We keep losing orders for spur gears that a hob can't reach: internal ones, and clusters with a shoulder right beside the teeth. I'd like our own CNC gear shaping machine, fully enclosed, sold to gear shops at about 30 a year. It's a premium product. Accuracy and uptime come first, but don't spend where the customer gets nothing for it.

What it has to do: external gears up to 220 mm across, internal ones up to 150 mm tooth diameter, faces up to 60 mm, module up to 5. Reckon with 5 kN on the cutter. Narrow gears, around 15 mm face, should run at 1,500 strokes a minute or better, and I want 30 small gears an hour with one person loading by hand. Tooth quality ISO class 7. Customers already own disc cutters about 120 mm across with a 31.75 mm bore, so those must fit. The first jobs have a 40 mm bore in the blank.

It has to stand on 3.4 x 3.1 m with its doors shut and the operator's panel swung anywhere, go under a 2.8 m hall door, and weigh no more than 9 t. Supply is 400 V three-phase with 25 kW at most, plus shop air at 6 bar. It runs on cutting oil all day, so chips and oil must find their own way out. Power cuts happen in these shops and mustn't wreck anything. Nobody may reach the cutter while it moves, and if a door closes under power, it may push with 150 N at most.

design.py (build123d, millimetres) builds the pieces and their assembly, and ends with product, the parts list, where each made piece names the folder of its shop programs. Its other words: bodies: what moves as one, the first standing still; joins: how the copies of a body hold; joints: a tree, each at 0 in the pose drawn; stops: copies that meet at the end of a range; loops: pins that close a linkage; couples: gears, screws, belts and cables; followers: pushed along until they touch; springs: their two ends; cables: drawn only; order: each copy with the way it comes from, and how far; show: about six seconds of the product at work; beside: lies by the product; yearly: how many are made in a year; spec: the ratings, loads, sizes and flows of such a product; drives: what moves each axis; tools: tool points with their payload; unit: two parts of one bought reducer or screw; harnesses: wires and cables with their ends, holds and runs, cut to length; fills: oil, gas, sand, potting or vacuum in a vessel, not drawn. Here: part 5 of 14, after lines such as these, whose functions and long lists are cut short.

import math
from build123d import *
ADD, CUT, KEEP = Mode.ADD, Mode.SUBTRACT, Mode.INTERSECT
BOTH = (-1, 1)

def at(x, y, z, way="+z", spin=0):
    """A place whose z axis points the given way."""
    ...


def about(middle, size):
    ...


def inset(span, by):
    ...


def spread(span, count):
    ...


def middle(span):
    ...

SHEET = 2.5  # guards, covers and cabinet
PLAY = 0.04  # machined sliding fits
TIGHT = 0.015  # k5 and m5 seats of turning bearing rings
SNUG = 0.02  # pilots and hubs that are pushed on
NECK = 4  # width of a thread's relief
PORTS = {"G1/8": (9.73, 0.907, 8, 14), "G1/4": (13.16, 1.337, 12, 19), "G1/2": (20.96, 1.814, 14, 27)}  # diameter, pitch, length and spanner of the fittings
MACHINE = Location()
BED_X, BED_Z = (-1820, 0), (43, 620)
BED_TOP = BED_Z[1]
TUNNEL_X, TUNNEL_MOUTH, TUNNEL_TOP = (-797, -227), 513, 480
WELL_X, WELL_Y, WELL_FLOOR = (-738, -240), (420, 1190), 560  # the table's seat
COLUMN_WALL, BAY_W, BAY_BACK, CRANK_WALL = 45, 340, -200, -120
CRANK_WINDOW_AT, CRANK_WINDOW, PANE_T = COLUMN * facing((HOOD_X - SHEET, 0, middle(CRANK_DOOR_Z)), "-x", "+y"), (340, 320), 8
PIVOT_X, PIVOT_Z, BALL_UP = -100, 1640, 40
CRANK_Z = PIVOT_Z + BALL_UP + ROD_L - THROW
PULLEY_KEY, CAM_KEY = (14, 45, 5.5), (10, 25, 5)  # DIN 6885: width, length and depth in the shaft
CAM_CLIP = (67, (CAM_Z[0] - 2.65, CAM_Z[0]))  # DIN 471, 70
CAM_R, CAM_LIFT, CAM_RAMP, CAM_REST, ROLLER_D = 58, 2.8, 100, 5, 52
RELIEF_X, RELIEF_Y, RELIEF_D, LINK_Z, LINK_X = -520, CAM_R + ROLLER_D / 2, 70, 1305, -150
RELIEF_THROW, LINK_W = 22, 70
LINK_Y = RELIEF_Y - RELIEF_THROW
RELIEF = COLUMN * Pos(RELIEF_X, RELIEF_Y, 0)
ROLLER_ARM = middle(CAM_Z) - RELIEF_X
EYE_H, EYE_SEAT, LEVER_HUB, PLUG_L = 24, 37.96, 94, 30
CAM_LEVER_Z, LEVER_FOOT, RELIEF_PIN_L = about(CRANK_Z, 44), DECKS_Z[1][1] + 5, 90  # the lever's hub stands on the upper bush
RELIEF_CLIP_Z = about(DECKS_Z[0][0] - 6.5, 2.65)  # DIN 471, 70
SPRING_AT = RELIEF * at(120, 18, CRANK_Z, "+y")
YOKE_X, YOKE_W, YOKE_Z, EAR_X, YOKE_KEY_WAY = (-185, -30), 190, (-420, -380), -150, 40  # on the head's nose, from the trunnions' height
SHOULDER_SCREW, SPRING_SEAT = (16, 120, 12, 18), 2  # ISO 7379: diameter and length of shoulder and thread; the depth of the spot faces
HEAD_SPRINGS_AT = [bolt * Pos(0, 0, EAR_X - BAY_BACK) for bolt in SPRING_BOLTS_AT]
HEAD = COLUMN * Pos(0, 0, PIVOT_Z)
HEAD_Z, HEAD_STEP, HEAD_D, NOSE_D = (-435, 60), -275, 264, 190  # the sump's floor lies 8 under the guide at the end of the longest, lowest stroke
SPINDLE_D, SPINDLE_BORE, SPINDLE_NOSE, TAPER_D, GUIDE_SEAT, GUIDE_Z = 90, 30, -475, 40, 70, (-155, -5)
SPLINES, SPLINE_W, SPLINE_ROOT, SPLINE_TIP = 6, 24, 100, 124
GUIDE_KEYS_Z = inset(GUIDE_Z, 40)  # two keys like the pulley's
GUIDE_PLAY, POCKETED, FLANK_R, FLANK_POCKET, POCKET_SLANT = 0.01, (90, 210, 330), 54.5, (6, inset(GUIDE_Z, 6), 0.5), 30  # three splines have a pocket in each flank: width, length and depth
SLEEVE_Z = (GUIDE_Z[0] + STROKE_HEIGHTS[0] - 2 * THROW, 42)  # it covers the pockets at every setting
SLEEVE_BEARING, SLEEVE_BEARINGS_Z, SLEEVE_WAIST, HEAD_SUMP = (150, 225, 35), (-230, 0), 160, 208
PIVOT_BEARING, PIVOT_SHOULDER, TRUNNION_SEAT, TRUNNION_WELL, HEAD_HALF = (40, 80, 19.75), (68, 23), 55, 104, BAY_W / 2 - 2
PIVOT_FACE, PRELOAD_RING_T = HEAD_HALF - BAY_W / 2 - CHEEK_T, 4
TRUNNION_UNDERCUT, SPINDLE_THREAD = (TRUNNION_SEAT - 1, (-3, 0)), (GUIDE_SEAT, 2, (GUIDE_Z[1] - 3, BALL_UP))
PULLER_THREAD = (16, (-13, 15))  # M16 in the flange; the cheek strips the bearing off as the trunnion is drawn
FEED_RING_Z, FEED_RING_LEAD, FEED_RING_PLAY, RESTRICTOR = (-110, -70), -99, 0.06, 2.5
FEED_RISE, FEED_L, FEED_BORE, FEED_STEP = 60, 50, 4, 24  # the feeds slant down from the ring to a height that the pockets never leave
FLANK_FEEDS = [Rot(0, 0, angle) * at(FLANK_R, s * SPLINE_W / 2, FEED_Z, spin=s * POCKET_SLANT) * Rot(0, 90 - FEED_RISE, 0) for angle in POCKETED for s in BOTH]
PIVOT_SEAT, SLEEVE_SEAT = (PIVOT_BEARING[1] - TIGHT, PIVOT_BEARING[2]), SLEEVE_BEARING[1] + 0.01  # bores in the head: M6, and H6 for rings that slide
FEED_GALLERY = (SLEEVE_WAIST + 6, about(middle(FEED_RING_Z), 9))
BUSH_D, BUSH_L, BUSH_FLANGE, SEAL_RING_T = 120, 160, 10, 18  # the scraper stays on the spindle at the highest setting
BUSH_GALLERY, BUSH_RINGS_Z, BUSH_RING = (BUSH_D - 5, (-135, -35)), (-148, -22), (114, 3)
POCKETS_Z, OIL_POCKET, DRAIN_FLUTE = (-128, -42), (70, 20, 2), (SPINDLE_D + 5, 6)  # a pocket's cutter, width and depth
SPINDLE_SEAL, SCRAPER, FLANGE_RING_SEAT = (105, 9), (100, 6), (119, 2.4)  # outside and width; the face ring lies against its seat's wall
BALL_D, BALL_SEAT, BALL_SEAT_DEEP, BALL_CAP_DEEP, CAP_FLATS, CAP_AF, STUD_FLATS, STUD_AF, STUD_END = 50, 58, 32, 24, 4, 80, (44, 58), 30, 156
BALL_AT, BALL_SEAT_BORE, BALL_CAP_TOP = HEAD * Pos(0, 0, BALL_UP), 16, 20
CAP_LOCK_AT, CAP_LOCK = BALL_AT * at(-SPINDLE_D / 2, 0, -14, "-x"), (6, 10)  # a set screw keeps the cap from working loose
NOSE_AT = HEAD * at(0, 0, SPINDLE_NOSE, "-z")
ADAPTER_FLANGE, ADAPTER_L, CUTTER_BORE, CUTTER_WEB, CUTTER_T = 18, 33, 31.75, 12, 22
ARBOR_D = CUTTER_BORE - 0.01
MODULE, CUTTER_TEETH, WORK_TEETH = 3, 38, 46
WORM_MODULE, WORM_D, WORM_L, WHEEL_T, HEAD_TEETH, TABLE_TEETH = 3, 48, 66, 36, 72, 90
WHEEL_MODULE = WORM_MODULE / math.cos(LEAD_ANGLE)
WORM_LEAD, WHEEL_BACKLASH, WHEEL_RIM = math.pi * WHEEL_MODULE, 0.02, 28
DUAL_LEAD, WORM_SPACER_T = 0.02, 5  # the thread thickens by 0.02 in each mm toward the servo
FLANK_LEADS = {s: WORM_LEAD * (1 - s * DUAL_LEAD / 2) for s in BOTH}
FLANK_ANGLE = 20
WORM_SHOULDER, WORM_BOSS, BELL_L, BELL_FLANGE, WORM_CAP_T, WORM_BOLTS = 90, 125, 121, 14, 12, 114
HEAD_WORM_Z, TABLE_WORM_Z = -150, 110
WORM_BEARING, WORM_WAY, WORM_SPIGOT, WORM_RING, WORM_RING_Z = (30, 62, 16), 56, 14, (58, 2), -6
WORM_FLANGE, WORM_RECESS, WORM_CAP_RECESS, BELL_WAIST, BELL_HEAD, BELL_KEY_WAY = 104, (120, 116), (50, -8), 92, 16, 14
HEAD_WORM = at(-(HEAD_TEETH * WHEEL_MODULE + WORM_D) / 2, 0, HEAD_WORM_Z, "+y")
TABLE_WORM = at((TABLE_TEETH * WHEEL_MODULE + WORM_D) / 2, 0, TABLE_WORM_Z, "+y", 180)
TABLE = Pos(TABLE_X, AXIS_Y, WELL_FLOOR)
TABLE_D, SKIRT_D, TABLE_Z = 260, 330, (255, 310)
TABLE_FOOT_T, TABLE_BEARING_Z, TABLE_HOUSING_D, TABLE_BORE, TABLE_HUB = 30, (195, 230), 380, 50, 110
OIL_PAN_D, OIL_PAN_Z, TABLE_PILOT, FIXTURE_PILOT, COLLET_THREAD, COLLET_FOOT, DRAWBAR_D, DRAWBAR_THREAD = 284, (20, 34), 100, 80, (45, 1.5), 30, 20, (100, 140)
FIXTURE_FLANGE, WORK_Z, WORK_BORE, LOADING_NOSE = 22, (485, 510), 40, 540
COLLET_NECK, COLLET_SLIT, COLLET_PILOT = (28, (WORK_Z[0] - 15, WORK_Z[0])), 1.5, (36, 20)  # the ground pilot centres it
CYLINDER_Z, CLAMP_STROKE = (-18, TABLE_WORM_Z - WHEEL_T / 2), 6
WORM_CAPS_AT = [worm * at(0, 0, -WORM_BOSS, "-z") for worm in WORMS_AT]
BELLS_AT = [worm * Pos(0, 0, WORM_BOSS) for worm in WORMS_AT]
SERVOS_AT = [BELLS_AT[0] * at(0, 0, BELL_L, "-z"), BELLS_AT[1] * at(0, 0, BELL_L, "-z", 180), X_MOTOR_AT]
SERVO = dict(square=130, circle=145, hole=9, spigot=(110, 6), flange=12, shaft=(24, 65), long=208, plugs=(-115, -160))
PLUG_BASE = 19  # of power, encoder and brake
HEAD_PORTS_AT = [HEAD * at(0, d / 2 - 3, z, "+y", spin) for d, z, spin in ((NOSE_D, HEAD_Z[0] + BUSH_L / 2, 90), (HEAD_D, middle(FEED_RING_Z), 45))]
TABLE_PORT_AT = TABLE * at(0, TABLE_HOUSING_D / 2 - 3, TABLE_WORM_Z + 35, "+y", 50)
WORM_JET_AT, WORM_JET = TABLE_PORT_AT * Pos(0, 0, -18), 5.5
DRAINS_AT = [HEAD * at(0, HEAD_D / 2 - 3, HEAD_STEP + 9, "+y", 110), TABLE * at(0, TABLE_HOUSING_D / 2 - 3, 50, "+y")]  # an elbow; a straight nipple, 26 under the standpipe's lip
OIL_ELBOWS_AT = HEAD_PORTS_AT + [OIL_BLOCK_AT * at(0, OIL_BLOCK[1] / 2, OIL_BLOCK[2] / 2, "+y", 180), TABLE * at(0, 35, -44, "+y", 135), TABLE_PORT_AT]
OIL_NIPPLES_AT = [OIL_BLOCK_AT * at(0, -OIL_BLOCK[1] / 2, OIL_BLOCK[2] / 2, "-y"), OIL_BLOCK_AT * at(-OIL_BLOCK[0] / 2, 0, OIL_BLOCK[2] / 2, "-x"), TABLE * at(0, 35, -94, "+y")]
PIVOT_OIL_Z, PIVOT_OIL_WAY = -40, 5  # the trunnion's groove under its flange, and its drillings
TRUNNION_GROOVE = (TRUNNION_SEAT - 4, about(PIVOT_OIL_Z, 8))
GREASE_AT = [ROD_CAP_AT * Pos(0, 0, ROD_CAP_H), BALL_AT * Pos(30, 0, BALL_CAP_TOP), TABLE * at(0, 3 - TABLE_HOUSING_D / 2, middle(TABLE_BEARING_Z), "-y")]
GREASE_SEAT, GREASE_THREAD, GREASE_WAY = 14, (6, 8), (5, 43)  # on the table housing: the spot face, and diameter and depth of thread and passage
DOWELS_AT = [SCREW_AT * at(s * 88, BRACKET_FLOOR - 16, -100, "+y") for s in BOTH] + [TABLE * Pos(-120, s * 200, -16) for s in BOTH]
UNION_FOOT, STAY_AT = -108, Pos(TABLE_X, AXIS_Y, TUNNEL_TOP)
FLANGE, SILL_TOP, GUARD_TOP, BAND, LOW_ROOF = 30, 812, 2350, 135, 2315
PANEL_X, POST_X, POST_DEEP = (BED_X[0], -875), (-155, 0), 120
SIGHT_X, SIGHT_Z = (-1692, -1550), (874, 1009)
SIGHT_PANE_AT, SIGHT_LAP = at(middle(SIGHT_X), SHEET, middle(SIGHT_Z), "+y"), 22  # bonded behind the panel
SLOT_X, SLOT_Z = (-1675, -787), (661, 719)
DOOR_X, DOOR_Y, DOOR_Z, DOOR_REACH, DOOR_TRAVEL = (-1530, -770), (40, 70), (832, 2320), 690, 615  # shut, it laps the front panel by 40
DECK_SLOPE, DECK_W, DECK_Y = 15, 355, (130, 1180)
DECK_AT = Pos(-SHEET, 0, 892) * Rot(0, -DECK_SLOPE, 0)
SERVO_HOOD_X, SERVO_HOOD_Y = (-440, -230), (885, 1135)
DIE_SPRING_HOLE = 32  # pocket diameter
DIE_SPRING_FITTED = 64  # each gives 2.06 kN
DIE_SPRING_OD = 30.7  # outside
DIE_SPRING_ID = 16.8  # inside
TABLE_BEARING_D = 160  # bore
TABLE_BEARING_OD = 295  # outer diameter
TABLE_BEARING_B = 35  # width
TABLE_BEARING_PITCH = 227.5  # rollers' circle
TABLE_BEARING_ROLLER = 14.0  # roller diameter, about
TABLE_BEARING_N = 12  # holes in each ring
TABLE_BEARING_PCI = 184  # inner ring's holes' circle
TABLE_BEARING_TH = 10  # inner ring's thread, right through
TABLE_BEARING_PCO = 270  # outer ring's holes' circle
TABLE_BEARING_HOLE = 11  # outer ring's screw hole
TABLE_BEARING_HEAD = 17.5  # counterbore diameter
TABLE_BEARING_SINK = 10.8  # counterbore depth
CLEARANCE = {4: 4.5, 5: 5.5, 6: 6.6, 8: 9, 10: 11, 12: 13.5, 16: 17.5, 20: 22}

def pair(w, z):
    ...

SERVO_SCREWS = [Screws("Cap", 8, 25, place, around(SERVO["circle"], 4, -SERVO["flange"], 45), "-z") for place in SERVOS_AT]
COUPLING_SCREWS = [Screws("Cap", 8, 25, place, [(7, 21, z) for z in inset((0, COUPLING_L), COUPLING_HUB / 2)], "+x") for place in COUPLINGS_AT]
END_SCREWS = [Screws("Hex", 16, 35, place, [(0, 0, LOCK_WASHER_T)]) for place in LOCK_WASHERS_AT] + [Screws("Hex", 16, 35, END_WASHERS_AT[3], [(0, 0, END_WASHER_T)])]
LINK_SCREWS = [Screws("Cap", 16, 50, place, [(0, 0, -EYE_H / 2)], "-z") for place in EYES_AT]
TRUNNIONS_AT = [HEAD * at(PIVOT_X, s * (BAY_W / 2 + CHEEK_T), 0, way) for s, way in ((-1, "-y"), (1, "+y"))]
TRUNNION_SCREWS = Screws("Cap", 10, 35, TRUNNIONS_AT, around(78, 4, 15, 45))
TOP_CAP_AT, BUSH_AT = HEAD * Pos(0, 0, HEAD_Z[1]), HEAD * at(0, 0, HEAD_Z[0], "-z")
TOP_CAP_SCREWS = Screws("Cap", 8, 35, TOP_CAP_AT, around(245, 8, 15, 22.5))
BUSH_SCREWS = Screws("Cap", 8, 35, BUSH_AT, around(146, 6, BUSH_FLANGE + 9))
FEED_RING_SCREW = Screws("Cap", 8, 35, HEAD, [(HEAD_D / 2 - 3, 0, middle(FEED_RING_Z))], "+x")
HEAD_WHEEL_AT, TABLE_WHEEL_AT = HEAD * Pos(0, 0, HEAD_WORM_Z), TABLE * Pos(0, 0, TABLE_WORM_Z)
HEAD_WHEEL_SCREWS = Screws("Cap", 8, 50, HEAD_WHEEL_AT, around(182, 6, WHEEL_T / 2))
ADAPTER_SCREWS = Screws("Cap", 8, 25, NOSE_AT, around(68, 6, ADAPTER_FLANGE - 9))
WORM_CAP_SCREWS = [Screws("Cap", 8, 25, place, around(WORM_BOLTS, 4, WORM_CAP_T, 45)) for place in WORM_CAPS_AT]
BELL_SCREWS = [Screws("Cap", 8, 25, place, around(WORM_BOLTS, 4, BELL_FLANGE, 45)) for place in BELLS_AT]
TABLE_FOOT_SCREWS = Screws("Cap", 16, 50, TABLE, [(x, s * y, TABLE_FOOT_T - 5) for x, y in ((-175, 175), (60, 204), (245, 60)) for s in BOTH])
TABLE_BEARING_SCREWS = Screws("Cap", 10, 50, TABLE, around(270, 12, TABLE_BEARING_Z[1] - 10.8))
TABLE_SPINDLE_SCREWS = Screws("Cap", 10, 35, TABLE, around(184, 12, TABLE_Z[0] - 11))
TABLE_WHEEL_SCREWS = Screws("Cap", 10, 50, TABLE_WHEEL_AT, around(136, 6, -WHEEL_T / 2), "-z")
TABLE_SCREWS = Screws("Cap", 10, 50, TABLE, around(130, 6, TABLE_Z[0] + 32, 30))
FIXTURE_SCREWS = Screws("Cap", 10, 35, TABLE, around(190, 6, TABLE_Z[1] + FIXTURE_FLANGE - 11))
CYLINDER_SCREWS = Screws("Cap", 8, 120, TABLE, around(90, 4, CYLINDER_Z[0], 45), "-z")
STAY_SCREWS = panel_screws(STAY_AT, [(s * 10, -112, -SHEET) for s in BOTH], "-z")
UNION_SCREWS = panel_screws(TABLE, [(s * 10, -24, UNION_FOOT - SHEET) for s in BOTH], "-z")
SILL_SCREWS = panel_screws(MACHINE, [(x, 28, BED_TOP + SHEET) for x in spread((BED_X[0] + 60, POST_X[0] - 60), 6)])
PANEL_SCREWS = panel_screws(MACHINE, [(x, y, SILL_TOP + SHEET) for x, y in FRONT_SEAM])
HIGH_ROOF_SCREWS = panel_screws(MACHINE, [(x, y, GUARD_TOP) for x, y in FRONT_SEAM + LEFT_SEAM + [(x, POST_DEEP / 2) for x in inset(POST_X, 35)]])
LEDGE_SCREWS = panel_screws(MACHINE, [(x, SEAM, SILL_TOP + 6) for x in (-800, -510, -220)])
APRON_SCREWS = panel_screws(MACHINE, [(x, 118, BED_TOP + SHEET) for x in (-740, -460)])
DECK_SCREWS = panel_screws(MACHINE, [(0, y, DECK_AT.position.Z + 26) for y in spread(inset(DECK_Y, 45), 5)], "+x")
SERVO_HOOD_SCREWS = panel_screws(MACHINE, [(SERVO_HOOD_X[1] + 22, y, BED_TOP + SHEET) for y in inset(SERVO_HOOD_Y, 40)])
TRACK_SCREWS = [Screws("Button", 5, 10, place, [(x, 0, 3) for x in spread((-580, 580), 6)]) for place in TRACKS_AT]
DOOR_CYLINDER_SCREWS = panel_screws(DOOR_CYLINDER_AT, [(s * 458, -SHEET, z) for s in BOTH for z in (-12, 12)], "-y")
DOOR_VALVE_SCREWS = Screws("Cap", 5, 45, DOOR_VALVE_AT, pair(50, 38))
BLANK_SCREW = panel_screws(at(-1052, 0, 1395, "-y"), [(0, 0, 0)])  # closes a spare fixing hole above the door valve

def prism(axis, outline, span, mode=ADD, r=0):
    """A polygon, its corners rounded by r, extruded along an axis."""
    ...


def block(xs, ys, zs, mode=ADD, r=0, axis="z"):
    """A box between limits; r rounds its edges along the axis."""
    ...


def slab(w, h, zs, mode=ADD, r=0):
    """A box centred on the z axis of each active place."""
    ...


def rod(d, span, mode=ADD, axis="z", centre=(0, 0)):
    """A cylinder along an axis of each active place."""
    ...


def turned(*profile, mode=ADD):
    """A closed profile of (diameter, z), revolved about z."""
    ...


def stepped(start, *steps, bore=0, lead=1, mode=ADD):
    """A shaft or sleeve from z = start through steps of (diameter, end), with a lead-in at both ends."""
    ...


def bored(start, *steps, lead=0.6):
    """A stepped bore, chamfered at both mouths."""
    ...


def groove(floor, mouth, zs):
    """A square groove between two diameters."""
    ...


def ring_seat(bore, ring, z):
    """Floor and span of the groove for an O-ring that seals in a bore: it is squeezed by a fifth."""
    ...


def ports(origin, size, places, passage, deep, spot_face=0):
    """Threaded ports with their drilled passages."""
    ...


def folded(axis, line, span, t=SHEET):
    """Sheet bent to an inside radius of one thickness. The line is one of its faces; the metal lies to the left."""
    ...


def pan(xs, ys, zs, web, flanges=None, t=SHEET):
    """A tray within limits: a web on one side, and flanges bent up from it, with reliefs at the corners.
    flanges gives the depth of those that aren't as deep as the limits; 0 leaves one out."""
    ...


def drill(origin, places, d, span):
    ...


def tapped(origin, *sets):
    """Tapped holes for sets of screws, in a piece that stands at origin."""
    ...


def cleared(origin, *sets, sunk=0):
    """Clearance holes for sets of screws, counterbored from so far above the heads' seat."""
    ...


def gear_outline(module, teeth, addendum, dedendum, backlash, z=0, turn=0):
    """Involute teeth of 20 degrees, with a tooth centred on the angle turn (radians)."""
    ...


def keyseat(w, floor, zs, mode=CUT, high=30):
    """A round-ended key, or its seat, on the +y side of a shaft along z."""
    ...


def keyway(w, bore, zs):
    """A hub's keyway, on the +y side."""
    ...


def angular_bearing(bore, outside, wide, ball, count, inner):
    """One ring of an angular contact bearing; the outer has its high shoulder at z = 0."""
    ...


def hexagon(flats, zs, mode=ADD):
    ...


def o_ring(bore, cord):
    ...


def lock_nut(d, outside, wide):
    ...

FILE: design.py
def lever_arm(length, wide, zs):
    """A lever's hub with its arm along x."""
    with BuildSketch(Plane.XY.offset(zs[0]), mode=Mode.PRIVATE) as outline:
        Circle(LEVER_HUB / 2)
        Rectangle(length, wide, align=(Align.MIN, Align.CENTER))
        fillet(outline.vertices().filter_by(lambda v: 1 < v.X < LEVER_HUB / 2 - 1), 12)
    return outline.sketch


def make_relief_shaft():
    with BuildPart() as shaft:
        stepped(LINK_Z + EYE_H / 2, (RELIEF_D - PLAY, CAM_LEVER_Z[1]))
        groove(CAM_CLIP[0], RELIEF_D, RELIEF_CLIP_Z)
        rod(12, about(0, RELIEF_D), CUT, "y", (0, CRANK_Z))
        tapped(RELIEF, LINK_SCREWS[0])
    return shaft.part


def make_relief_bush():
    with BuildPart() as bush:
        stepped(-40, (RELIEF_D + 10, 0), (RELIEF_D + 20, 5), bore=RELIEF_D, lead=0.5)
        groove(RELIEF_D + 2, RELIEF_D, about(-20, 6))
        rod(5, about(0, RELIEF_D + 10), CUT, "y", (0, -20))
    return bush.part


def make_relief_pin():
    with BuildPart() as pin:
        stepped(0, (12, RELIEF_PIN_L), lead=1.2)
    return pin.part


def make_cam_lever():
    end = ROLLER_ARM - 16
    with BuildPart() as lever:
        extrude(lever_arm(end, 40, CAM_LEVER_Z), CAM_LEVER_Z[1] - CAM_LEVER_Z[0])
        stepped(LEVER_FOOT, (RELIEF_D + 16, CAM_LEVER_Z[0]), bore=RELIEF_D + 1, lead=0)
        rod(RELIEF_D, CAM_LEVER_Z, CUT)
        rod(12, about(0, LEVER_HUB), CUT, "y", (0, CRANK_Z))
        rod(20, (end - 36, end), CUT, "x", (0, CRANK_Z))  # M20 x 1.5 for the roller's stud
        drill(RELIEF, [SPRING_AT], DIE_SPRING_HOLE, (0, 5))
    return lever.part


def make_roller_stud():
    with BuildPart() as stud:
        stepped(-46, (20, -16), (36, -12.05), (26, 12.05), (36, 15))
    return stud.part


def make_roller():
    with BuildPart() as roller:
        stepped(-12, (ROLLER_D, 12), bore=26.06)  # its crown is left off
    return roller.part


def make_die_spring_spring():
    coils = int(DIE_SPRING_FITTED / (0.22 * DIE_SPRING_HOLE))
    with BuildPart() as spring:
        Cylinder(DIE_SPRING_OD / 2, DIE_SPRING_FITTED, align=(Align.CENTER, Align.CENTER, Align.MIN))
        Cylinder(DIE_SPRING_ID / 2, DIE_SPRING_FITTED, align=(Align.CENTER, Align.CENTER, Align.MIN), mode=Mode.SUBTRACT)
        with BuildSketch(Plane.XZ):  # the gaps between the coils, shown as grooves
            with Locations(*[(DIE_SPRING_OD / 2, DIE_SPRING_FITTED * k / coils) for k in range(1, coils)]):
                Rectangle(0.3 * (DIE_SPRING_OD - DIE_SPRING_ID), 0.35 * DIE_SPRING_FITTED / coils)
        revolve(axis=Axis.Z, mode=Mode.SUBTRACT)
    return spring.part


def make_spring_plug():
    with BuildPart() as plug:
        stepped(0, (36, PLUG_L))
        hexagon(19, (16, PLUG_L), CUT)
    return plug.part


def make_shoulder_screw():
    d, long, tap, deep = SHOULDER_SCREW
    with BuildPart() as screw:
        stepped(-deep, (tap, 0), (d, long), (24, long + 11))
        hexagon(8, (long + 4, long + 11), CUT)
    return screw.part


def make_relief_link():
    long = LINK_X - RELIEF_X
    with BuildPart() as link:
        with BuildSketch():
            SlotCenterPoint((long / 2, 0), (long, 0), LINK_W)
            with Locations((0, 0), (long, 0)):
                Circle(EYE_SEAT / 2, mode=CUT)
        extrude(amount=8, both=True)
    return link.part


def make_link_eye_ring():
    with BuildPart() as ring:
        rod(38, (-8, 8))
        Sphere(16.03, mode=CUT)
    return ring.part


def make_link_eye_ball():
    with BuildPart() as ball:
        Sphere(16)
        stepped(-EYE_H / 2, (40, EYE_H / 2), bore=16.05, lead=0, mode=KEEP)
    return ball.part


# ---------------------------------------------------------------- worm drives
def worm_bores(worm):
    with Locations(worm):
        rod(WORM_WAY, about(0, 2 * WORM_BOSS), CUT)
        for s in BOTH:
            rod(WORM_BEARING[1], (s * (WORM_SHOULDER - WORM_SPACER_T), s * WORM_BOSS), CUT)  # housing seat 7206


def worm_flank(side, r, turns):
    """How far along the worm one side of its groove lies, at a radius and after so many turns."""
    return side * (WORM_LEAD / 4 + (r - WORM_D / 2) * math.tan(math.radians(FLANK_ANGLE))) + turns * FLANK_LEADS[side]


def make_worm():
    """Dual lead, one start, right hand. Shifted along its axis, it takes up the backlash."""
    root, top = WORM_D / 2 - 1.25 * WORM_MODULE, WORM_D / 2 + WORM_MODULE + 0.5
    with BuildPart() as worm:
        stepped(-WORM_SHOULDER - 17, (WORM_BEARING[0] + TIGHT, -WORM_SHOULDER), (38, -WORM_L / 2), (WORM_D + 2 * WORM_MODULE, WORM_L / 2), (38, WORM_SHOULDER),
                (WORM_BEARING[0] + TIGHT, WORM_BOSS + 4), (SERVO["shaft"][0], WORM_BOSS + 37))
        for k in range(-4, 4):
            sections = [Wire.make_polygon([(r, 0, worm_flank(s, r, turns)) for r, s in ((root, -1), (top, -1), (top, 1), (root, 1))]) for turns in (k, k + 1)]
            add(Solid.sweep_multi(sections, Edge.make_helix(WORM_LEAD, WORM_LEAD, WORM_D / 2, (0, 0, k * WORM_LEAD)), is_frenet=True), mode=CUT, clean=False)
    return worm.part


def wheel_outline(teeth, z):
    """The teeth that the worm generates at the height z."""
    centres = (teeth * WHEEL_MODULE + WORM_D) / 2
    root, tip = centres - math.sqrt((WORM_D / 2 + 1.25 * WORM_MODULE) ** 2 - z ** 2), teeth * WHEEL_MODULE / 2 + WORM_MODULE

    def touched(side, r, swing):
        gap = centres - r * math.cos(swing)
        shift = r * math.sin(swing) - worm_flank(side, math.hypot(gap, z), math.atan2(z, gap) / math.tau)
        return side * (swing - math.tau * shift / (teeth * FLANK_LEADS[side])) - WHEEL_BACKLASH / (2 * r)

    back, front = ([(r, side * min(touched(side, r, swing) for swing in spread((-0.25, 0.25), 200))) for r in spread((root, tip), 3)] for side in BOTH)
    following = back[0][1] + math.tau / teeth
    tooth = [back, [back[2], (tip, (back[2][1] + front[2][1]) / 2), front[2]], front[::-1], [front[0], (root, (front[0][1] + following) / 2), (root, following)]]
    return Wire([Edge.make_three_point_arc(*[Vector(r, 0, z).rotate(Axis.Z, math.degrees(angle) + 360 * k / teeth) for r, angle in arc]) for k in range(teeth) for arc in tooth])


def wheel_teeth(teeth):
    """Hub and throated rim: the teeth wrap round the worm, and bear on it along a line."""
    add(Solid.make_loft([wheel_outline(teeth, z) for z in spread(about(0, WHEEL_RIM), 5)]), clean=False)
    rod(teeth * WORM_MODULE - 16, about(0, WHEEL_T))


def fitted_ring(outside, bore, thick):
    """It is ground to its thickness at assembly."""
    with BuildPart() as ring:
        stepped(0, (outside, thick), bore=bore, lead=0)
    return ring.part


def make_worm_spacer():
    """One at each end: their sum sets the bearings' preload, and their difference the backlash."""
    return fitted_ring(WORM_BEARING[1] - 0.2, 52, WORM_SPACER_T)


def make_cutter_worm_wheel():
    with BuildPart() as wheel:
        with Locations(Rot(0, 180, 0)):  # its worm lies on the other side
            wheel_teeth(HEAD_TEETH)
        bored(-WHEEL_T / 2, (SLEEVE_WAIST + SNUG, WHEEL_T / 2))
        cleared(HEAD_WHEEL_AT, HEAD_WHEEL_SCREWS)
    return wheel.part


def make_table_worm_wheel():
    with BuildPart() as wheel:
        wheel_teeth(TABLE_TEETH)
        bored(-WHEEL_T / 2, (TABLE_HUB + SNUG, WHEEL_T / 2))
        cleared(TABLE_WHEEL_AT, TABLE_WHEEL_SCREWS)
    return wheel.part


def make_worm_bearing_outer_ring():
    return angular_bearing(*WORM_BEARING, 10, 12, inner=False)


def make_worm_bearing_inner_ring():
    return angular_bearing(*WORM_BEARING, 10, 12, inner=True)


def worm_spigot():
    """Enters the worm's bore, seals it, and bears through the spacer on the bearing's outer ring."""
    floor, zs = ring_seat(WORM_BEARING[1], WORM_RING, WORM_RING_Z)
    stepped(-WORM_SPIGOT, (WORM_BEARING[1] - 0.1, 2))
    groove(floor, WORM_BEARING[1], zs)


def make_worm_cap():
    with BuildPart() as cap:
        slab(WORM_FLANGE, WORM_FLANGE, (0, WORM_CAP_T), r=10)
        worm_spigot()
        rod(WORM_CAP_RECESS[0], (-WORM_SPIGOT, WORM_CAP_RECESS[1]), CUT)
        cleared(WORM_CAPS_AT[0], WORM_CAP_SCREWS[0])
    return cap.part


def make_worm_ring():
    return o_ring(*WORM_RING)


def make_motor_bell():
    with BuildPart() as bell:
        slab(WORM_FLANGE, WORM_FLANGE, (0, BELL_FLANGE), r=10)
        slab(SERVO["square"], SERVO["square"], (BELL_L - BELL_HEAD, BELL_L), r=10)
        rod(BELL_WAIST, (0, BELL_L))
        worm_spigot()
        bored(-WORM_SPIGOT, (52, -11), (47, -2), (36, 3), (72, BELL_L - 7), (SERVO["spigot"][0], BELL_L))  # seal seat; servo 130 input
        drill(BELLS_AT[0], COUPLING_SCREWS[0].places, BELL_KEY_WAY, (0, 45))  # for the key to the coupling's screws
        cleared(BELLS_AT[0], BELL_SCREWS[0])
        drill(BELLS_AT[0], BELL_SCREWS[0].places, BELL_KEY_WAY, (10, BELL_L))
        tapped(BELLS_AT[0], SERVO_SCREWS[0])
    return bell.part


def lip_seal(bore, outside, wide):
    with BuildPart() as seal:
        turned((bore + 2.4, 0), (outside - 1, 0), (outside, 0.5), (outside, wide), (outside - 4, wide), (outside - 4, 2), (bore + 5, 2), (bore + 4, wide - 1), (bore, wide - 1), (bore, wide - 2))
    return seal.part


def make_worm_seal():
    return lip_seal(30, 47, 7)


# ---------------------------------------------------------------- cutter head
def head_casting(stock=0):
    """The housing before boring. stock: what the foundry leaves on its ends and bosses and in its cored bore."""
    lug, (low, top) = LINK_Z + EYE_H / 2 - PIVOT_Z, inset(HEAD_Z, -stock)
    with BuildPart() as housing:
        turned((0, low), (NOSE_D, low), (NOSE_D, HEAD_STEP - 52), (HEAD_D, HEAD_STEP - 15), (HEAD_D, top), (0, top))
        with Locations(HEAD_WORM * Pos(30, 0)):
            slab(172, 110, about(0, 2 * WORM_BOSS), r=10)
        with Locations(HEAD_WORM):
            slab(112, 110, about(0, 2 * (WORM_BOSS + stock)), r=10)
        rod(112, about(0, 2 * (HEAD_HALF + stock)), axis="y", centre=(PIVOT_X, 0))
        block((LINK_X - 30, 0), about(LINK_Y, 60), (lug + 5, lug + 50), r=12)  # lug for the relief link
        rod(36, (lug - stock, lug + 5), centre=(LINK_X, LINK_Y))
        block(YOKE_X, about(0, YOKE_W), YOKE_Z, r=12)  # yoke with an ear for each spring
        block((YOKE_X[0], EAR_X), about(0, BAY_W - 46), YOKE_Z, r=8, axis="x")
        rod(YOKE_KEY_WAY - 2 * stock, YOKE_Z, CUT, centre=(LINK_X, LINK_Y))  # for the link's screw
        stepped(low, (BUSH_D - 2 * stock, HEAD_STEP + stock), (HEAD_SUMP - 2 * stock, SLEEVE_BEARINGS_Z[0] + stock), (SLEEVE_SEAT - 2 * stock, top), lead=0, mode=CUT)
    return housing.part


def make_head_housing():
    with BuildPart() as housing:
        add(head_casting())
        worm_bores(HEAD_WORM)
        for s in BOTH:
            for d, deep in (PIVOT_SEAT, PIVOT_SHOULDER):
                rod(d, (s * (HEAD_HALF - deep), s * HEAD_HALF), CUT, "y", (PIVOT_X, 0))
        ports(HEAD, "G1/4", HEAD_PORTS_AT, 7, 40, spot_face=25)
        drill(HEAD, HEAD_PORTS_AT[1:], PORTS["G1/4"][0], (-30, 0))  # tapped right through
        ports(HEAD, "G1/2", DRAINS_AT[:1], 14, 40, spot_face=34)
        cleared(HEAD, FEED_RING_SCREW, sunk=10)
        drill(HEAD, HEAD_SPRINGS_AT, DIE_SPRING_HOLE, (0, SPRING_SEAT))
        drill(HEAD, HEAD_SPRINGS_AT, CLEARANCE[SHOULDER_SCREW[0]], (YOKE_X[0] - EAR_X, 0))
        tapped(HEAD, TOP_CAP_SCREWS, BUSH_SCREWS, WORM_CAP_SCREWS[0], BELL_SCREWS[0], LINK_SCREWS[1])
    return housing.part


def make_trunnion():
    """Its drillings lead metered oil behind the bearing, from where it runs out through the rollers."""
    shoulder, end = PIVOT_FACE + PRELOAD_RING_T, PIVOT_FACE - 19.5
    with BuildPart() as trunnion:
        stepped(end, (PIVOT_BEARING[0] + TIGHT, shoulder), (52, shoulder + 4), (TRUNNION_SEAT - SNUG, 0), (TRUNNION_WELL - 4, 15))
        for floor, zs in (TRUNNION_UNDERCUT, TRUNNION_GROOVE):
            groove(floor, TRUNNION_SEAT, zs)
        rod(PIVOT_OIL_WAY + 2, (end, PIVOT_OIL_Z + 5), CUT)
        rod(PIVOT_OIL_WAY, (0, TRUNNION_SEAT), CUT, "y", (0, PIVOT_OIL_Z))
        cleared(TRUNNIONS_AT[0], TRUNNION_SCREWS)
        rod(*PULLER_THREAD, CUT)
    return trunnion.part


def make_pivot_preload_ring():
    return fitted_ring(52, PIVOT_BEARING[0] + 0.2, PRELOAD_RING_T)


def make_pivot_bearing_outer_ring():
    outside = PIVOT_BEARING[1]
    with BuildPart() as ring:
        turned((64.7, 0), (outside - 3, 0), (outside, 1.5), (outside, 16), (72.6, 16))
    return ring.part


def make_pivot_bearing_inner_ring():
    bore, _, wide = PIVOT_BEARING
    with BuildPart() as ring:
        turned((58.4, 2.8), (60.6, 2.8), (66.9, 17.6), (64.6, 17.6))  # cage
        with PolarLocations(30, 17), Locations(Pos(0, 0, 10.2) * Rot(0, 12, 0)):
            Cone(4.5, 4.9, 12.2)
        turned((bore, 1.75), (50.7, 1.75), (50.7, 4.1), (48.4, 4.1), (52.8, 16.3), (59.4, 16.3), (59.4, wide), (bore + 3, wide), (bore, wide - 1.5))
    return ring.part


def make_sleeve_bearing_outer_ring():
    return angular_bearing(*SLEEVE_BEARING, 22, 23, inner=False)


def make_sleeve_bearing_inner_ring():
    return angular_bearing(*SLEEVE_BEARING, 22, 23, inner=True)


def make_sleeve_preload_ring():
    return fitted_ring(SLEEVE_BEARING[1] - 0.2, 204, PRELOAD_RING_T)


def make_head_cap():
    seat = SLEEVE_BEARINGS_Z[1] + SLEEVE_BEARING[2] + PRELOAD_RING_T - HEAD_Z[1]
    with BuildPart() as cap:
        stepped(seat, (SLEEVE_BEARING[1] - 0.1, 0), (HEAD_D, 15))
        bored(seat, (204, 0), (130, 15))
        cleared(TOP_CAP_AT, TOP_CAP_SCREWS)
    return cap.part


def splines(zs, less, mode):
    """The straight flutes of the spur guide, smaller all round by less."""
    with BuildSketch(Plane.XY.offset(zs[0]), mode=Mode.PRIVATE) as section:
        with PolarLocations(SPLINE_TIP / 4, SPLINES, 30):
            RectangleRounded(SPLINE_TIP / 2 - 2 * less, SPLINE_W - 2 * less, 2)
        Circle(SPLINE_ROOT / 2 - less)
    extrude(section.sketch, zs[1] - zs[0], mode=mode)


def make_guide_sleeve():
    """The guide's outer member and the worm wheel's hub. A restrictor leads oil to each of the guide's pockets."""
    (low, high), seat, (bore, _, wide) = SLEEVE_BEARINGS_Z, HEAD_WORM_Z - WHEEL_T / 2, SLEEVE_BEARING
    with BuildPart() as sleeve:
        stepped(SLEEVE_Z[0], (bore - 2, low - 4), (bore + TIGHT, low + wide), (166, seat - 20), (200, seat), (SLEEVE_WAIST, high), (bore + TIGHT, SLEEVE_Z[1]))
        splines(SLEEVE_Z, 0, CUT)
        with Locations(*FLANK_FEEDS):
            rod(RESTRICTOR, (-6, FEED_STEP), CUT)
            rod(FEED_BORE, (FEED_STEP, FEED_L + 10), CUT)
            with Locations((0, 0, FEED_STEP - 0.6)):
                Cone(0, FEED_BORE / 2, 1.2, mode=CUT)
        tapped(HEAD, HEAD_WHEEL_SCREWS)
    return sleeve.part


def make_oil_feed_ring():
    """Stands in the housing, and passes the guide's oil to the turning sleeve."""
    with BuildPart() as ring:
        stepped(FEED_RING_Z[0], (SLEEVE_BEARING[1] - 2, FEED_RING_LEAD), (SLEEVE_SEAT - PLAY, FEED_RING_Z[1]))
        bored(FEED_RING_Z[0], (SLEEVE_WAIST + FEED_RING_PLAY, FEED_RING_Z[1]))
        groove(FEED_GALLERY[0], SLEEVE_WAIST, FEED_GALLERY[1])
        drill(HEAD, HEAD_PORTS_AT[1:], 7, (-50, 0))
        with PolarLocations(98, 4, 45):
            rod(11, FEED_RING_Z, CUT)  # oil from the upper bearing runs down to the worm wheel
        tapped(HEAD, FEED_RING_SCREW)
    return ring.part


def make_spur_guide():
    """Hydrostatic: opposed pockets in its flanks carry the cutter's torque."""
    wide, zs, deep = FLANK_POCKET
    with BuildPart() as guide:
        splines(GUIDE_Z, GUIDE_PLAY, ADD)
        with Locations(*[Rot(0, 0, angle) * at(FLANK_R, s * SPLINE_W / 2, middle(zs), way) for angle in POCKETED for s, way in ((-1, "-y"), (1, "+y"))]):
            slab(wide, zs[1] - zs[0], (-deep, 0), CUT, r=2.5)
        bored(GUIDE_Z[0], (GUIDE_SEAT + SNUG, GUIDE_Z[1]))
        keyway(PULLEY_KEY[0], GUIDE_SEAT, GUIDE_Z)
    return guide.part


def make_guide_lock_nut():
    return lock_nut(GUIDE_SEAT, 92, 18)


def make_cutter_spindle():
    with BuildPart() as spindle:
        stepped(SPINDLE_NOSE, (SPINDLE_D - PLAY, GUIDE_Z[0]), (GUIDE_SEAT, BALL_UP), bore=SPINDLE_BORE)
        turned((0, SPINDLE_NOSE), (TAPER_D, SPINDLE_NOSE), (TAPER_D - 4, SPINDLE_NOSE + 16), (0, SPINDLE_NOSE + 16), mode=CUT)  # short taper 1 in 4
        rod(BALL_SEAT, (BALL_UP - BALL_SEAT_DEEP, BALL_UP), CUT)
        for z in GUIDE_KEYS_Z:
            keyseat(PULLEY_KEY[0], GUIDE_SEAT / 2 - PULLEY_KEY[2], about(z, PULLEY_KEY[1]))
        tapped(HEAD, ADAPTER_SCREWS)
    return spindle.part


def make_ball_seat():
    with BuildPart() as seat:
        stepped(-BALL_SEAT_DEEP, (BALL_SEAT + 0.04, -1), bore=BALL_SEAT_BORE)
        Sphere((BALL_D + PLAY) / 2, mode=CUT)
    return seat.part


def make_ball_cap():
    with BuildPart() as cap:
        stepped(-BALL_CAP_DEEP, (SPINDLE_D, BALL_CAP_TOP), bore=38)
        rod(GUIDE_SEAT, (-BALL_CAP_DEEP, 0), CUT)
        rod(GUIDE_SEAT + 1, (-NECK, 0), CUT)
        Sphere((BALL_D + PLAY) / 2, mode=CUT)
        with Locations(*pair(CAP_AF + 10, 0)):
            slab(10, 60, (CAP_FLATS, BALL_CAP_TOP), CUT)  # spanner flats
        drill(BALL_AT, GREASE_AT[1:2], 6, (-BALL_CAP_TOP, 0))  # to the gap over the seat
        drill(BALL_AT, [CAP_LOCK_AT], CAP_LOCK[0], (-15, 0))
    return cap.part


def make_set_screw():
    d, long = CAP_LOCK
    with BuildPart() as screw:
        stepped(-long, (d, 0), lead=0.6)
        hexagon(3, (-3, 0), CUT)
    return screw.part


BUSH_GROOVES = [BUSH_GALLERY, *[ring_seat(BUSH_D, BUSH_RING, z) for z in BUSH_RINGS_Z], (BUSH_D - 1, (-3, 0))]


def make_spindle_bush():
    """Hydrostatic: a gallery outside feeds two rows of four pockets through restrictors, and flutes between them drain to the sump."""
    cutter, wide, deep = OIL_POCKET
    with BuildPart() as bush:
        stepped(-BUSH_L, (BUSH_D - SNUG, 0), (170, BUSH_FLANGE))
        bored(-BUSH_L, (SPINDLE_D, BUSH_FLANGE))
        for floor, zs in BUSH_GROOVES:
            groove(floor, BUSH_D, zs)
        with PolarLocations((SPINDLE_D - cutter) / 2 + deep, 4, 45):
            for z in POCKETS_Z:
                rod(cutter, about(z, wide), CUT)
                rod(RESTRICTOR, (0, BUSH_D / 2), CUT, "x", (0, z))
        for flute in (DRAIN_FLUTE, DRAIN_FLUTE[::-1]):
            slab(*flute, (-BUSH_L, BUSH_FLANGE), CUT)
        cleared(BUSH_AT, BUSH_SCREWS)
    return bush.part


def make_restrictor():
    """It holds its pocket at half the supply's pressure."""
    with BuildPart() as insert:
        stepped(-6, (RESTRICTOR, 0), bore=0.2, lead=0.2)
    return insert.part


def make_bush_ring():
    return o_ring(*BUSH_RING)


def make_seal_ring():
    with BuildPart() as ring:
        stepped(0, (170, SEAL_RING_T), lead=2)
        bored(0, FLANGE_RING_SEAT, SPINDLE_SEAL, (SPINDLE_D + 1, SEAL_RING_T - SCRAPER[1]), (SCRAPER[0], SEAL_RING_T))
        cleared(BUSH_AT * Pos(0, 0, BUSH_FLANGE), BUSH_SCREWS, sunk=10)
    return ring.part


def make_spindle_seal():
    return lip_seal(SPINDLE_D - 1.8, *SPINDLE_SEAL)


def make_spindle_scraper():
    outside, wide = SCRAPER
    with BuildPart() as scraper:
        turned((SPINDLE_D + 2, 0), (outside - 1, 0), (outside, 0.5), (outside, wide), (SPINDLE_D + 4, wide), (SPINDLE_D - 1.2, wide + 2), (SPINDLE_D - 1.2, wide + 1), (SPINDLE_D + 2, wide - 2))
    return scraper.part


def make_cutter_adapter():
    with BuildPart() as adapter:  # the arbor takes a disc cutter with a 31.75 bore
        turned((0, -14), (TAPER_D - 3.5, -14), (TAPER_D, 0), (87, 0), (88, 0.5), (88, ADAPTER_FLANGE - 1), (86, ADAPTER_FLANGE), (52, ADAPTER_FLANGE), (52, ADAPTER_L), (ARBOR_D, ADAPTER_L),
               (ARBOR_D, ADAPTER_L + 10), (30, ADAPTER_L + 11), (0, ADAPTER_L + 11))
        cleared(NOSE_AT, ADAPTER_SCREWS, sunk=9)
        tapped(NOSE_AT, END_SCREWS[3])
    return adapter.part

def make_cutter():
    edge = gear_outline(MODULE, CUTTER_TEETH, 1.25 * MODULE, 1.25 * MODULE, 0, CUTTER_T)
    back = gear_outline(MODULE, CUTTER_TEETH, 1.25 * MODULE - 2, 1.25 * MODULE + 2, 1.4)  # relieved behind the edge
    with BuildPart() as cutter:
        add(Solid.make_loft([back, edge], ruled=True), clean=False)
        turned((0, 0), (CUTTER_BORE + 1.6, 0), (CUTTER_BORE, 0.8), (CUTTER_BORE, CUTTER_WEB), (70, CUTTER_WEB), (74, CUTTER_T - 2.2), (124, CUTTER_T), (0, CUTTER_T), mode=CUT)  # 5 degrees of rake
    return cutter.part


# ---------------------------------------------------------------- table
def table_casting(stock=0):
    """The housing before boring. stock: what the foundry leaves on foot, rim and worm bosses and in the seats."""
    top = TABLE_Z[0] + stock
    with BuildPart() as housing:
        block((-205, 270), about(0, 450), (-stock, TABLE_FOOT_T), r=25)
        turned((0, 0), (TABLE_HOUSING_D, 0), (TABLE_HOUSING_D, 215), (340, 238), (312, 238), (312, top), (0, top))
        with Locations(TABLE_WORM):
            slab(116, 110, about(0, 2 * (WORM_BOSS + stock)), r=10)
            for s in BOTH:
                slab(*WORM_RECESS, sorted((s * (WORM_BOSS + stock), s * 200)), CUT, r=10)
        stepped(-stock, (OIL_PAN_D - 2 - 2 * stock, OIL_PAN_Z[1]), (OIL_PAN_D - 2, 165), (244, TABLE_BEARING_Z[0] + stock), (TABLE_BEARING_OD - 2 * stock, top), lead=0, mode=CUT)
    return housing.part


def make_table_housing():
    with BuildPart() as housing:
        add(table_casting())
        stepped(0, (OIL_PAN_D + 2, OIL_PAN_Z[0]), (OIL_PAN_D, OIL_PAN_Z[1]), lead=0, mode=CUT)
        worm_bores(TABLE_WORM)
        ports(TABLE, "G1/4", [TABLE_PORT_AT], WORM_JET, 60, spot_face=25)  # the jet over the wheel
        ports(TABLE, "G1/2", DRAINS_AT[1:], 14, 60, spot_face=34)
        for d, zs in ((GREASE_SEAT, (0, 12)), *[(d, (-deep, 0)) for d, deep in (GREASE_THREAD, GREASE_WAY)]):  # to the bearing's grease groove
            drill(TABLE, GREASE_AT[2:], d, zs)
        cleared(TABLE, TABLE_FOOT_SCREWS, sunk=5)
        drill(TABLE, DOWELS_AT[2:], 10, (0, 50))
        tapped(TABLE, TABLE_BEARING_SCREWS, WORM_CAP_SCREWS[1], BELL_SCREWS[1])
    return housing.part


def make_worm_jet():
    with BuildPart() as insert:
        stepped(-7, (WORM_JET, 0), bore=0.5, lead=0.3)
    return insert.part


def make_table_bearing_outer_ring():
    p, h, c = TABLE_BEARING_PITCH / 2, TABLE_BEARING_ROLLER * 0.707, TABLE_BEARING_B / 2
    with BuildPart() as ring:
        with BuildSketch(Plane.XZ):
            with BuildLine():  # the V is the rollers' track
                Polyline((p + 0.25, 0), (TABLE_BEARING_OD / 2, 0), (TABLE_BEARING_OD / 2, TABLE_BEARING_B), (p + 0.25, TABLE_BEARING_B), (p + 0.25, c + h), (p + 0.25 + h, c), (p + 0.25, c - h), close=True)
            make_face()
        revolve(axis=Axis.Z)
        chamfer(ring.edges().filter_by(GeomType.CIRCLE).group_by(SortBy.RADIUS)[-1], TABLE_BEARING_B * 0.05)
        with Locations((0, 0, TABLE_BEARING_B)):
            with PolarLocations(TABLE_BEARING_PCO / 2, TABLE_BEARING_N):
                CounterBoreHole(TABLE_BEARING_HOLE / 2, TABLE_BEARING_HEAD / 2, TABLE_BEARING_SINK)
        groove(TABLE_BEARING_OD - 3, TABLE_BEARING_OD, about(c, 5))
        with PolarLocations(0, 2, 180 / TABLE_BEARING_N):
            rod(3, (p, TABLE_BEARING_OD / 2), CUT, "x", (0, c))
    return ring.part


def make_table_bearing_inner_ring():
    p, h, c = TABLE_BEARING_PITCH / 2, TABLE_BEARING_ROLLER * 0.707, TABLE_BEARING_B / 2
    with BuildPart() as ring:
        with BuildSketch(Plane.XZ):
            with BuildLine():  # the row of crossed rollers is drawn as one ridge on this ring
                Polyline((TABLE_BEARING_D / 2, 0), (p - 0.25, 0), (p - 0.25, c - h), (p, c - h), (p + h, c), (p, c + h), (p - 0.25, c + h), (p - 0.25, TABLE_BEARING_B), (TABLE_BEARING_D / 2, TABLE_BEARING_B), close=True)
            make_face()
        revolve(axis=Axis.Z)
        chamfer(ring.edges().filter_by(GeomType.CIRCLE).group_by(SortBy.RADIUS)[0], TABLE_BEARING_B * 0.05)
        with PolarLocations(TABLE_BEARING_PCI / 2, TABLE_BEARING_N):
            Cylinder(TABLE_BEARING_TH / 2, 2 * TABLE_BEARING_B, mode=Mode.SUBTRACT)  # tapped through
    return ring.part


def make_table_oil_pan():
    """Its standpipe keeps the worm's oil out of the chip tunnel."""
    with BuildPart() as oil_pan:
        stepped(OIL_PAN_Z[0], (OIL_PAN_D + 0.08, OIL_PAN_Z[1]), (122, 76), bore=112)
    return oil_pan.part


def make_table_spindle():
    with BuildPart() as spindle:
        stepped(CYLINDER_Z[1], (TABLE_HUB, TABLE_WORM_Z + WHEEL_T / 2), (TABLE_BEARING_D - SNUG, TABLE_BEARING_Z[1]), (220, TABLE_Z[0]), (TABLE_PILOT - SNUG, TABLE_Z[0] + 8))
        bored(CYLINDER_Z[1], (TABLE_BORE, TABLE_Z[0] + 8))
        cleared(TABLE, TABLE_SPINDLE_SCREWS, sunk=11)
        tapped(TABLE, TABLE_WHEEL_SCREWS, TABLE_SCREWS, CYLINDER_SCREWS)
    return spindle.part


def make_work_table():
    low, top = TABLE_Z
    with BuildPart() as table:  # its skirt laps the housing's rim as a labyrinth
        turned((TABLE_BORE, low + 9), (TABLE_PILOT, low + 9), (TABLE_PILOT, low + 1), (TABLE_PILOT + 2, low), (230, low), (236, low + 3), (316, low + 3), (316, 241), (SKIRT_D, 241),
               (SKIRT_D, 272), (304, 279), (298, 279), (298, 285), (TABLE_D, 294), (TABLE_D, top - 2), (TABLE_D - 4, top), (FIXTURE_PILOT + 2, top), (FIXTURE_PILOT, top - 1),
               (FIXTURE_PILOT, top - 10), (TABLE_BORE, top - 10))
        cleared(TABLE, TABLE_SCREWS, sunk=25)
        tapped(TABLE, FIXTURE_SCREWS)
    return table.part


def make_fixture():
    low, flange, seat, (d, _) = TABLE_Z[1], TABLE_Z[1] + FIXTURE_FLANGE, WORK_Z[0], COLLET_THREAD
    pilot, floor = FIXTURE_PILOT - SNUG, seat - COLLET_FOOT
    with BuildPart() as fixture:
        turned((0, low - 8), (pilot - 2, low - 8), (pilot, low - 7), (pilot, low), (220, low), (220, flange - 2), (216, flange), (160, flange), (104, 372), (104, 392), (72, 402), (72, 452),
               (110, 468), (110, seat - 1), (108, seat), (0, seat))
        fillet(fixture.edges().filter_by(GeomType.CIRCLE).filter_by(lambda edge: round(edge.arc_center.Z) in (372, 402, 452)), 5)
        stepped(low - 8, (DRAWBAR_D + 2, floor - COLLET_PILOT[1] - 3), (COLLET_PILOT[0], floor), (d + 1, floor + NECK), (d, seat), lead=0, mode=CUT)
        cleared(TABLE, FIXTURE_SCREWS, sunk=12)
    return fixture.part


def make_collet():
    (low, top), (d, _) = WORK_Z, COLLET_THREAD
    foot, bore = low - COLLET_FOOT, DRAWBAR_D + 1
    with BuildPart() as collet:
        turned((bore, foot), (d - 2, foot), (d, foot + 1), (d, COLLET_NECK[1][0]), *[(COLLET_NECK[0], z) for z in COLLET_NECK[1]], (WORK_BORE, low), (WORK_BORE, top - 2), (WORK_BORE - 3, top),
               (32, top), (bore, top - 22))
        stepped(foot - COLLET_PILOT[1], (COLLET_PILOT[0] - 0.005, foot + 1), bore=bore)
        for w, h in ((50, COLLET_SLIT), (COLLET_SLIT, 50)):
            slab(w, h, (COLLET_NECK[1][0] + 2, top), CUT)
    return collet.part


def make_drawbar():
    top, end = WORK_Z[1], DRAWBAR_THREAD[0]
    with BuildPart() as bar:  # its cone spreads the collet, and its nose leads the blank on
        turned((0, end), (DRAWBAR_D - 3, end), (DRAWBAR_D, end + 1.5), (DRAWBAR_D, top - 24), (33, top + 2), (33, LOADING_NOSE - 18), (18, LOADING_NOSE), (0, LOADING_NOSE))
        rod(6.5, about(0, 40), CUT, "y", (0, top + 8))  # for a tommy bar
    return bar.part


def make_work_gear():
    wide = WORK_Z[1] - WORK_Z[0]
    with BuildPart() as gear:
        extrude(Face(gear_outline(MODULE, WORK_TEETH, MODULE, 1.25 * MODULE, 0.3)), wide, (0, 0, 1))
        rod(WORK_BORE, (0, wide), CUT)
    return gear.part


def make_clamp_cylinder():
    with BuildPart() as body:
        stepped(-95, (35, -80), (42, -54), (35, CYLINDER_Z[0]), (108, CYLINDER_Z[1]))
        rod(70.1, (18, 50 + CLAMP_STROKE), CUT)
        rod(30.1, (50, CYLINDER_Z[1]), CUT)
        cleared(TABLE, CYLINDER_SCREWS)
    return body.part


def make_clamp_piston():
    with BuildPart() as piston:
        stepped(20, (70, 50), (30, 130))
        rod(20, (96, 130), CUT)
    return piston.part


def make_rotary_union():
    with BuildPart() as union:
        stepped(UNION_FOOT, (70, -32))
        stepped(-96, (35.1, -80.05), (42.1, -53.95), (35.1, -32), lead=0, mode=CUT)
        ports(TABLE, "G1/4", [OIL_ELBOWS_AT[3], OIL_NIPPLES_AT[2]], 3, 20)
        tapped(TABLE, UNION_SCREWS)
    return union.part


def make_union_stay():
    """Keeps the union from turning with the table."""
    drop = WELL_FLOOR + UNION_FOOT - TUNNEL_TOP
    with BuildPart() as stay:
        folded("x", [(-10, drop), (-92, drop), (-92, 0), (-126, 0)], about(0, 40))
        cleared(STAY_AT, STAY_SCREWS, UNION_SCREWS)
    return stay.part


# ---------------------------------------------------------------- guard
def make_sill():
    with BuildPart() as sill:
        folded("x", [(85, SILL_TOP), (0, SILL_TOP), (0, BED_TOP), (42, BED_TOP)], (BED_X[0], POST_X[0]))
        block(SLOT_X, (0, SHEET), SLOT_Z, CUT, r=4, axis="y")
        block(about(BED_X[0], 2 * FLANGE + 2), (FLANGE, 100), (BED_TOP, SILL_TOP), CUT)  # for the left wall
        cleared(MACHINE, SILL_SCREWS, DOOR_CYLINDER_SCREWS)
        tapped(MACHINE, PANEL_SCREWS, LEDGE_SCREWS, TRACK_SCREWS[0])
    return sill.part


def make_sill_ledge():
    with BuildPart() as ledge:
        block((PANEL_X[1] + 1, POST_X[0] - 1), (-18, DOOR_Y[0] - 4), (0, 6), r=5)
        cleared(Pos(0, 0, SILL_TOP), LEDGE_SCREWS)
    return ledge.part


def make_apron():
    with BuildPart() as apron:
        folded("x", [(280, 851), (100, 800), (100, BED_TOP), (132, BED_TOP)], (-900, -358))
        prism("z", [(-419, 90), (-340, 90), (-340, 285), (-356, 285), (-419, 135)], (BED_TOP, 860), CUT)
        cleared(MACHINE, APRON_SCREWS)
    return apron.part


def make_chip_deck():
    """It sheds chips and oil from the right wall toward the chutes."""
    upright = Vector(0, 40).rotate(Axis.Z, -DECK_SLOPE)
    with BuildPart() as deck:
        folded("y", [(-DECK_W, 0), (0, 0), (upright.X, upright.Y)], DECK_Y)
        prism("z", [(-DECK_W, 496), (-175, 968), (-175, DECK_Y[1]), (-DECK_W, DECK_Y[1])], (0, SHEET), CUT)
        rod(70, (0, SHEET), CUT, centre=(-221, 276))
        tapped(DECK_AT, DECK_SCREWS)
    return deck.part


def make_servo_hood():
    left, right = SERVO_HOOD_X
    top = SERVOS_AT[1].position.Z + SERVO["square"] / 2 + 8
    with BuildPart() as hood:
        folded("y", [(left, top - 45), (left, top), (right, top), (right, BED_TOP), (right + 36, BED_TOP)], SERVO_HOOD_Y)
        drill(MACHINE, [motor_socket(SERVOS_AT[1], SERVO, k) for k in (0, 1)], 56, (-PLUG_BASE, 0))
        cleared(MACHINE, SERVO_HOOD_SCREWS)
    return hood.part


def make_front_panel():
    with BuildPart() as panel:
        pan(PANEL_X, (0, FLANGE), (SILL_TOP, GUARD_TOP - SHEET), "-y")
        block(SIGHT_X, (0, SHEET), SIGHT_Z, CUT, r=5, axis="y")
        cleared(MACHINE, PANEL_SCREWS)
        tapped(MACHINE, HIGH_ROOF_SCREWS, DOOR_VALVE_SCREWS, BLANK_SCREW)
    return panel.part


def make_sight_pane():
    """Shows the lubricant's level, and keeps hands from door arm, column and belt."""
    with BuildPart() as pane:
        slab(*[span[1] - span[0] + 2 * SIGHT_LAP for span in (SIGHT_X, SIGHT_Z)], (0, PANE_T), r=10)
    return pane.part
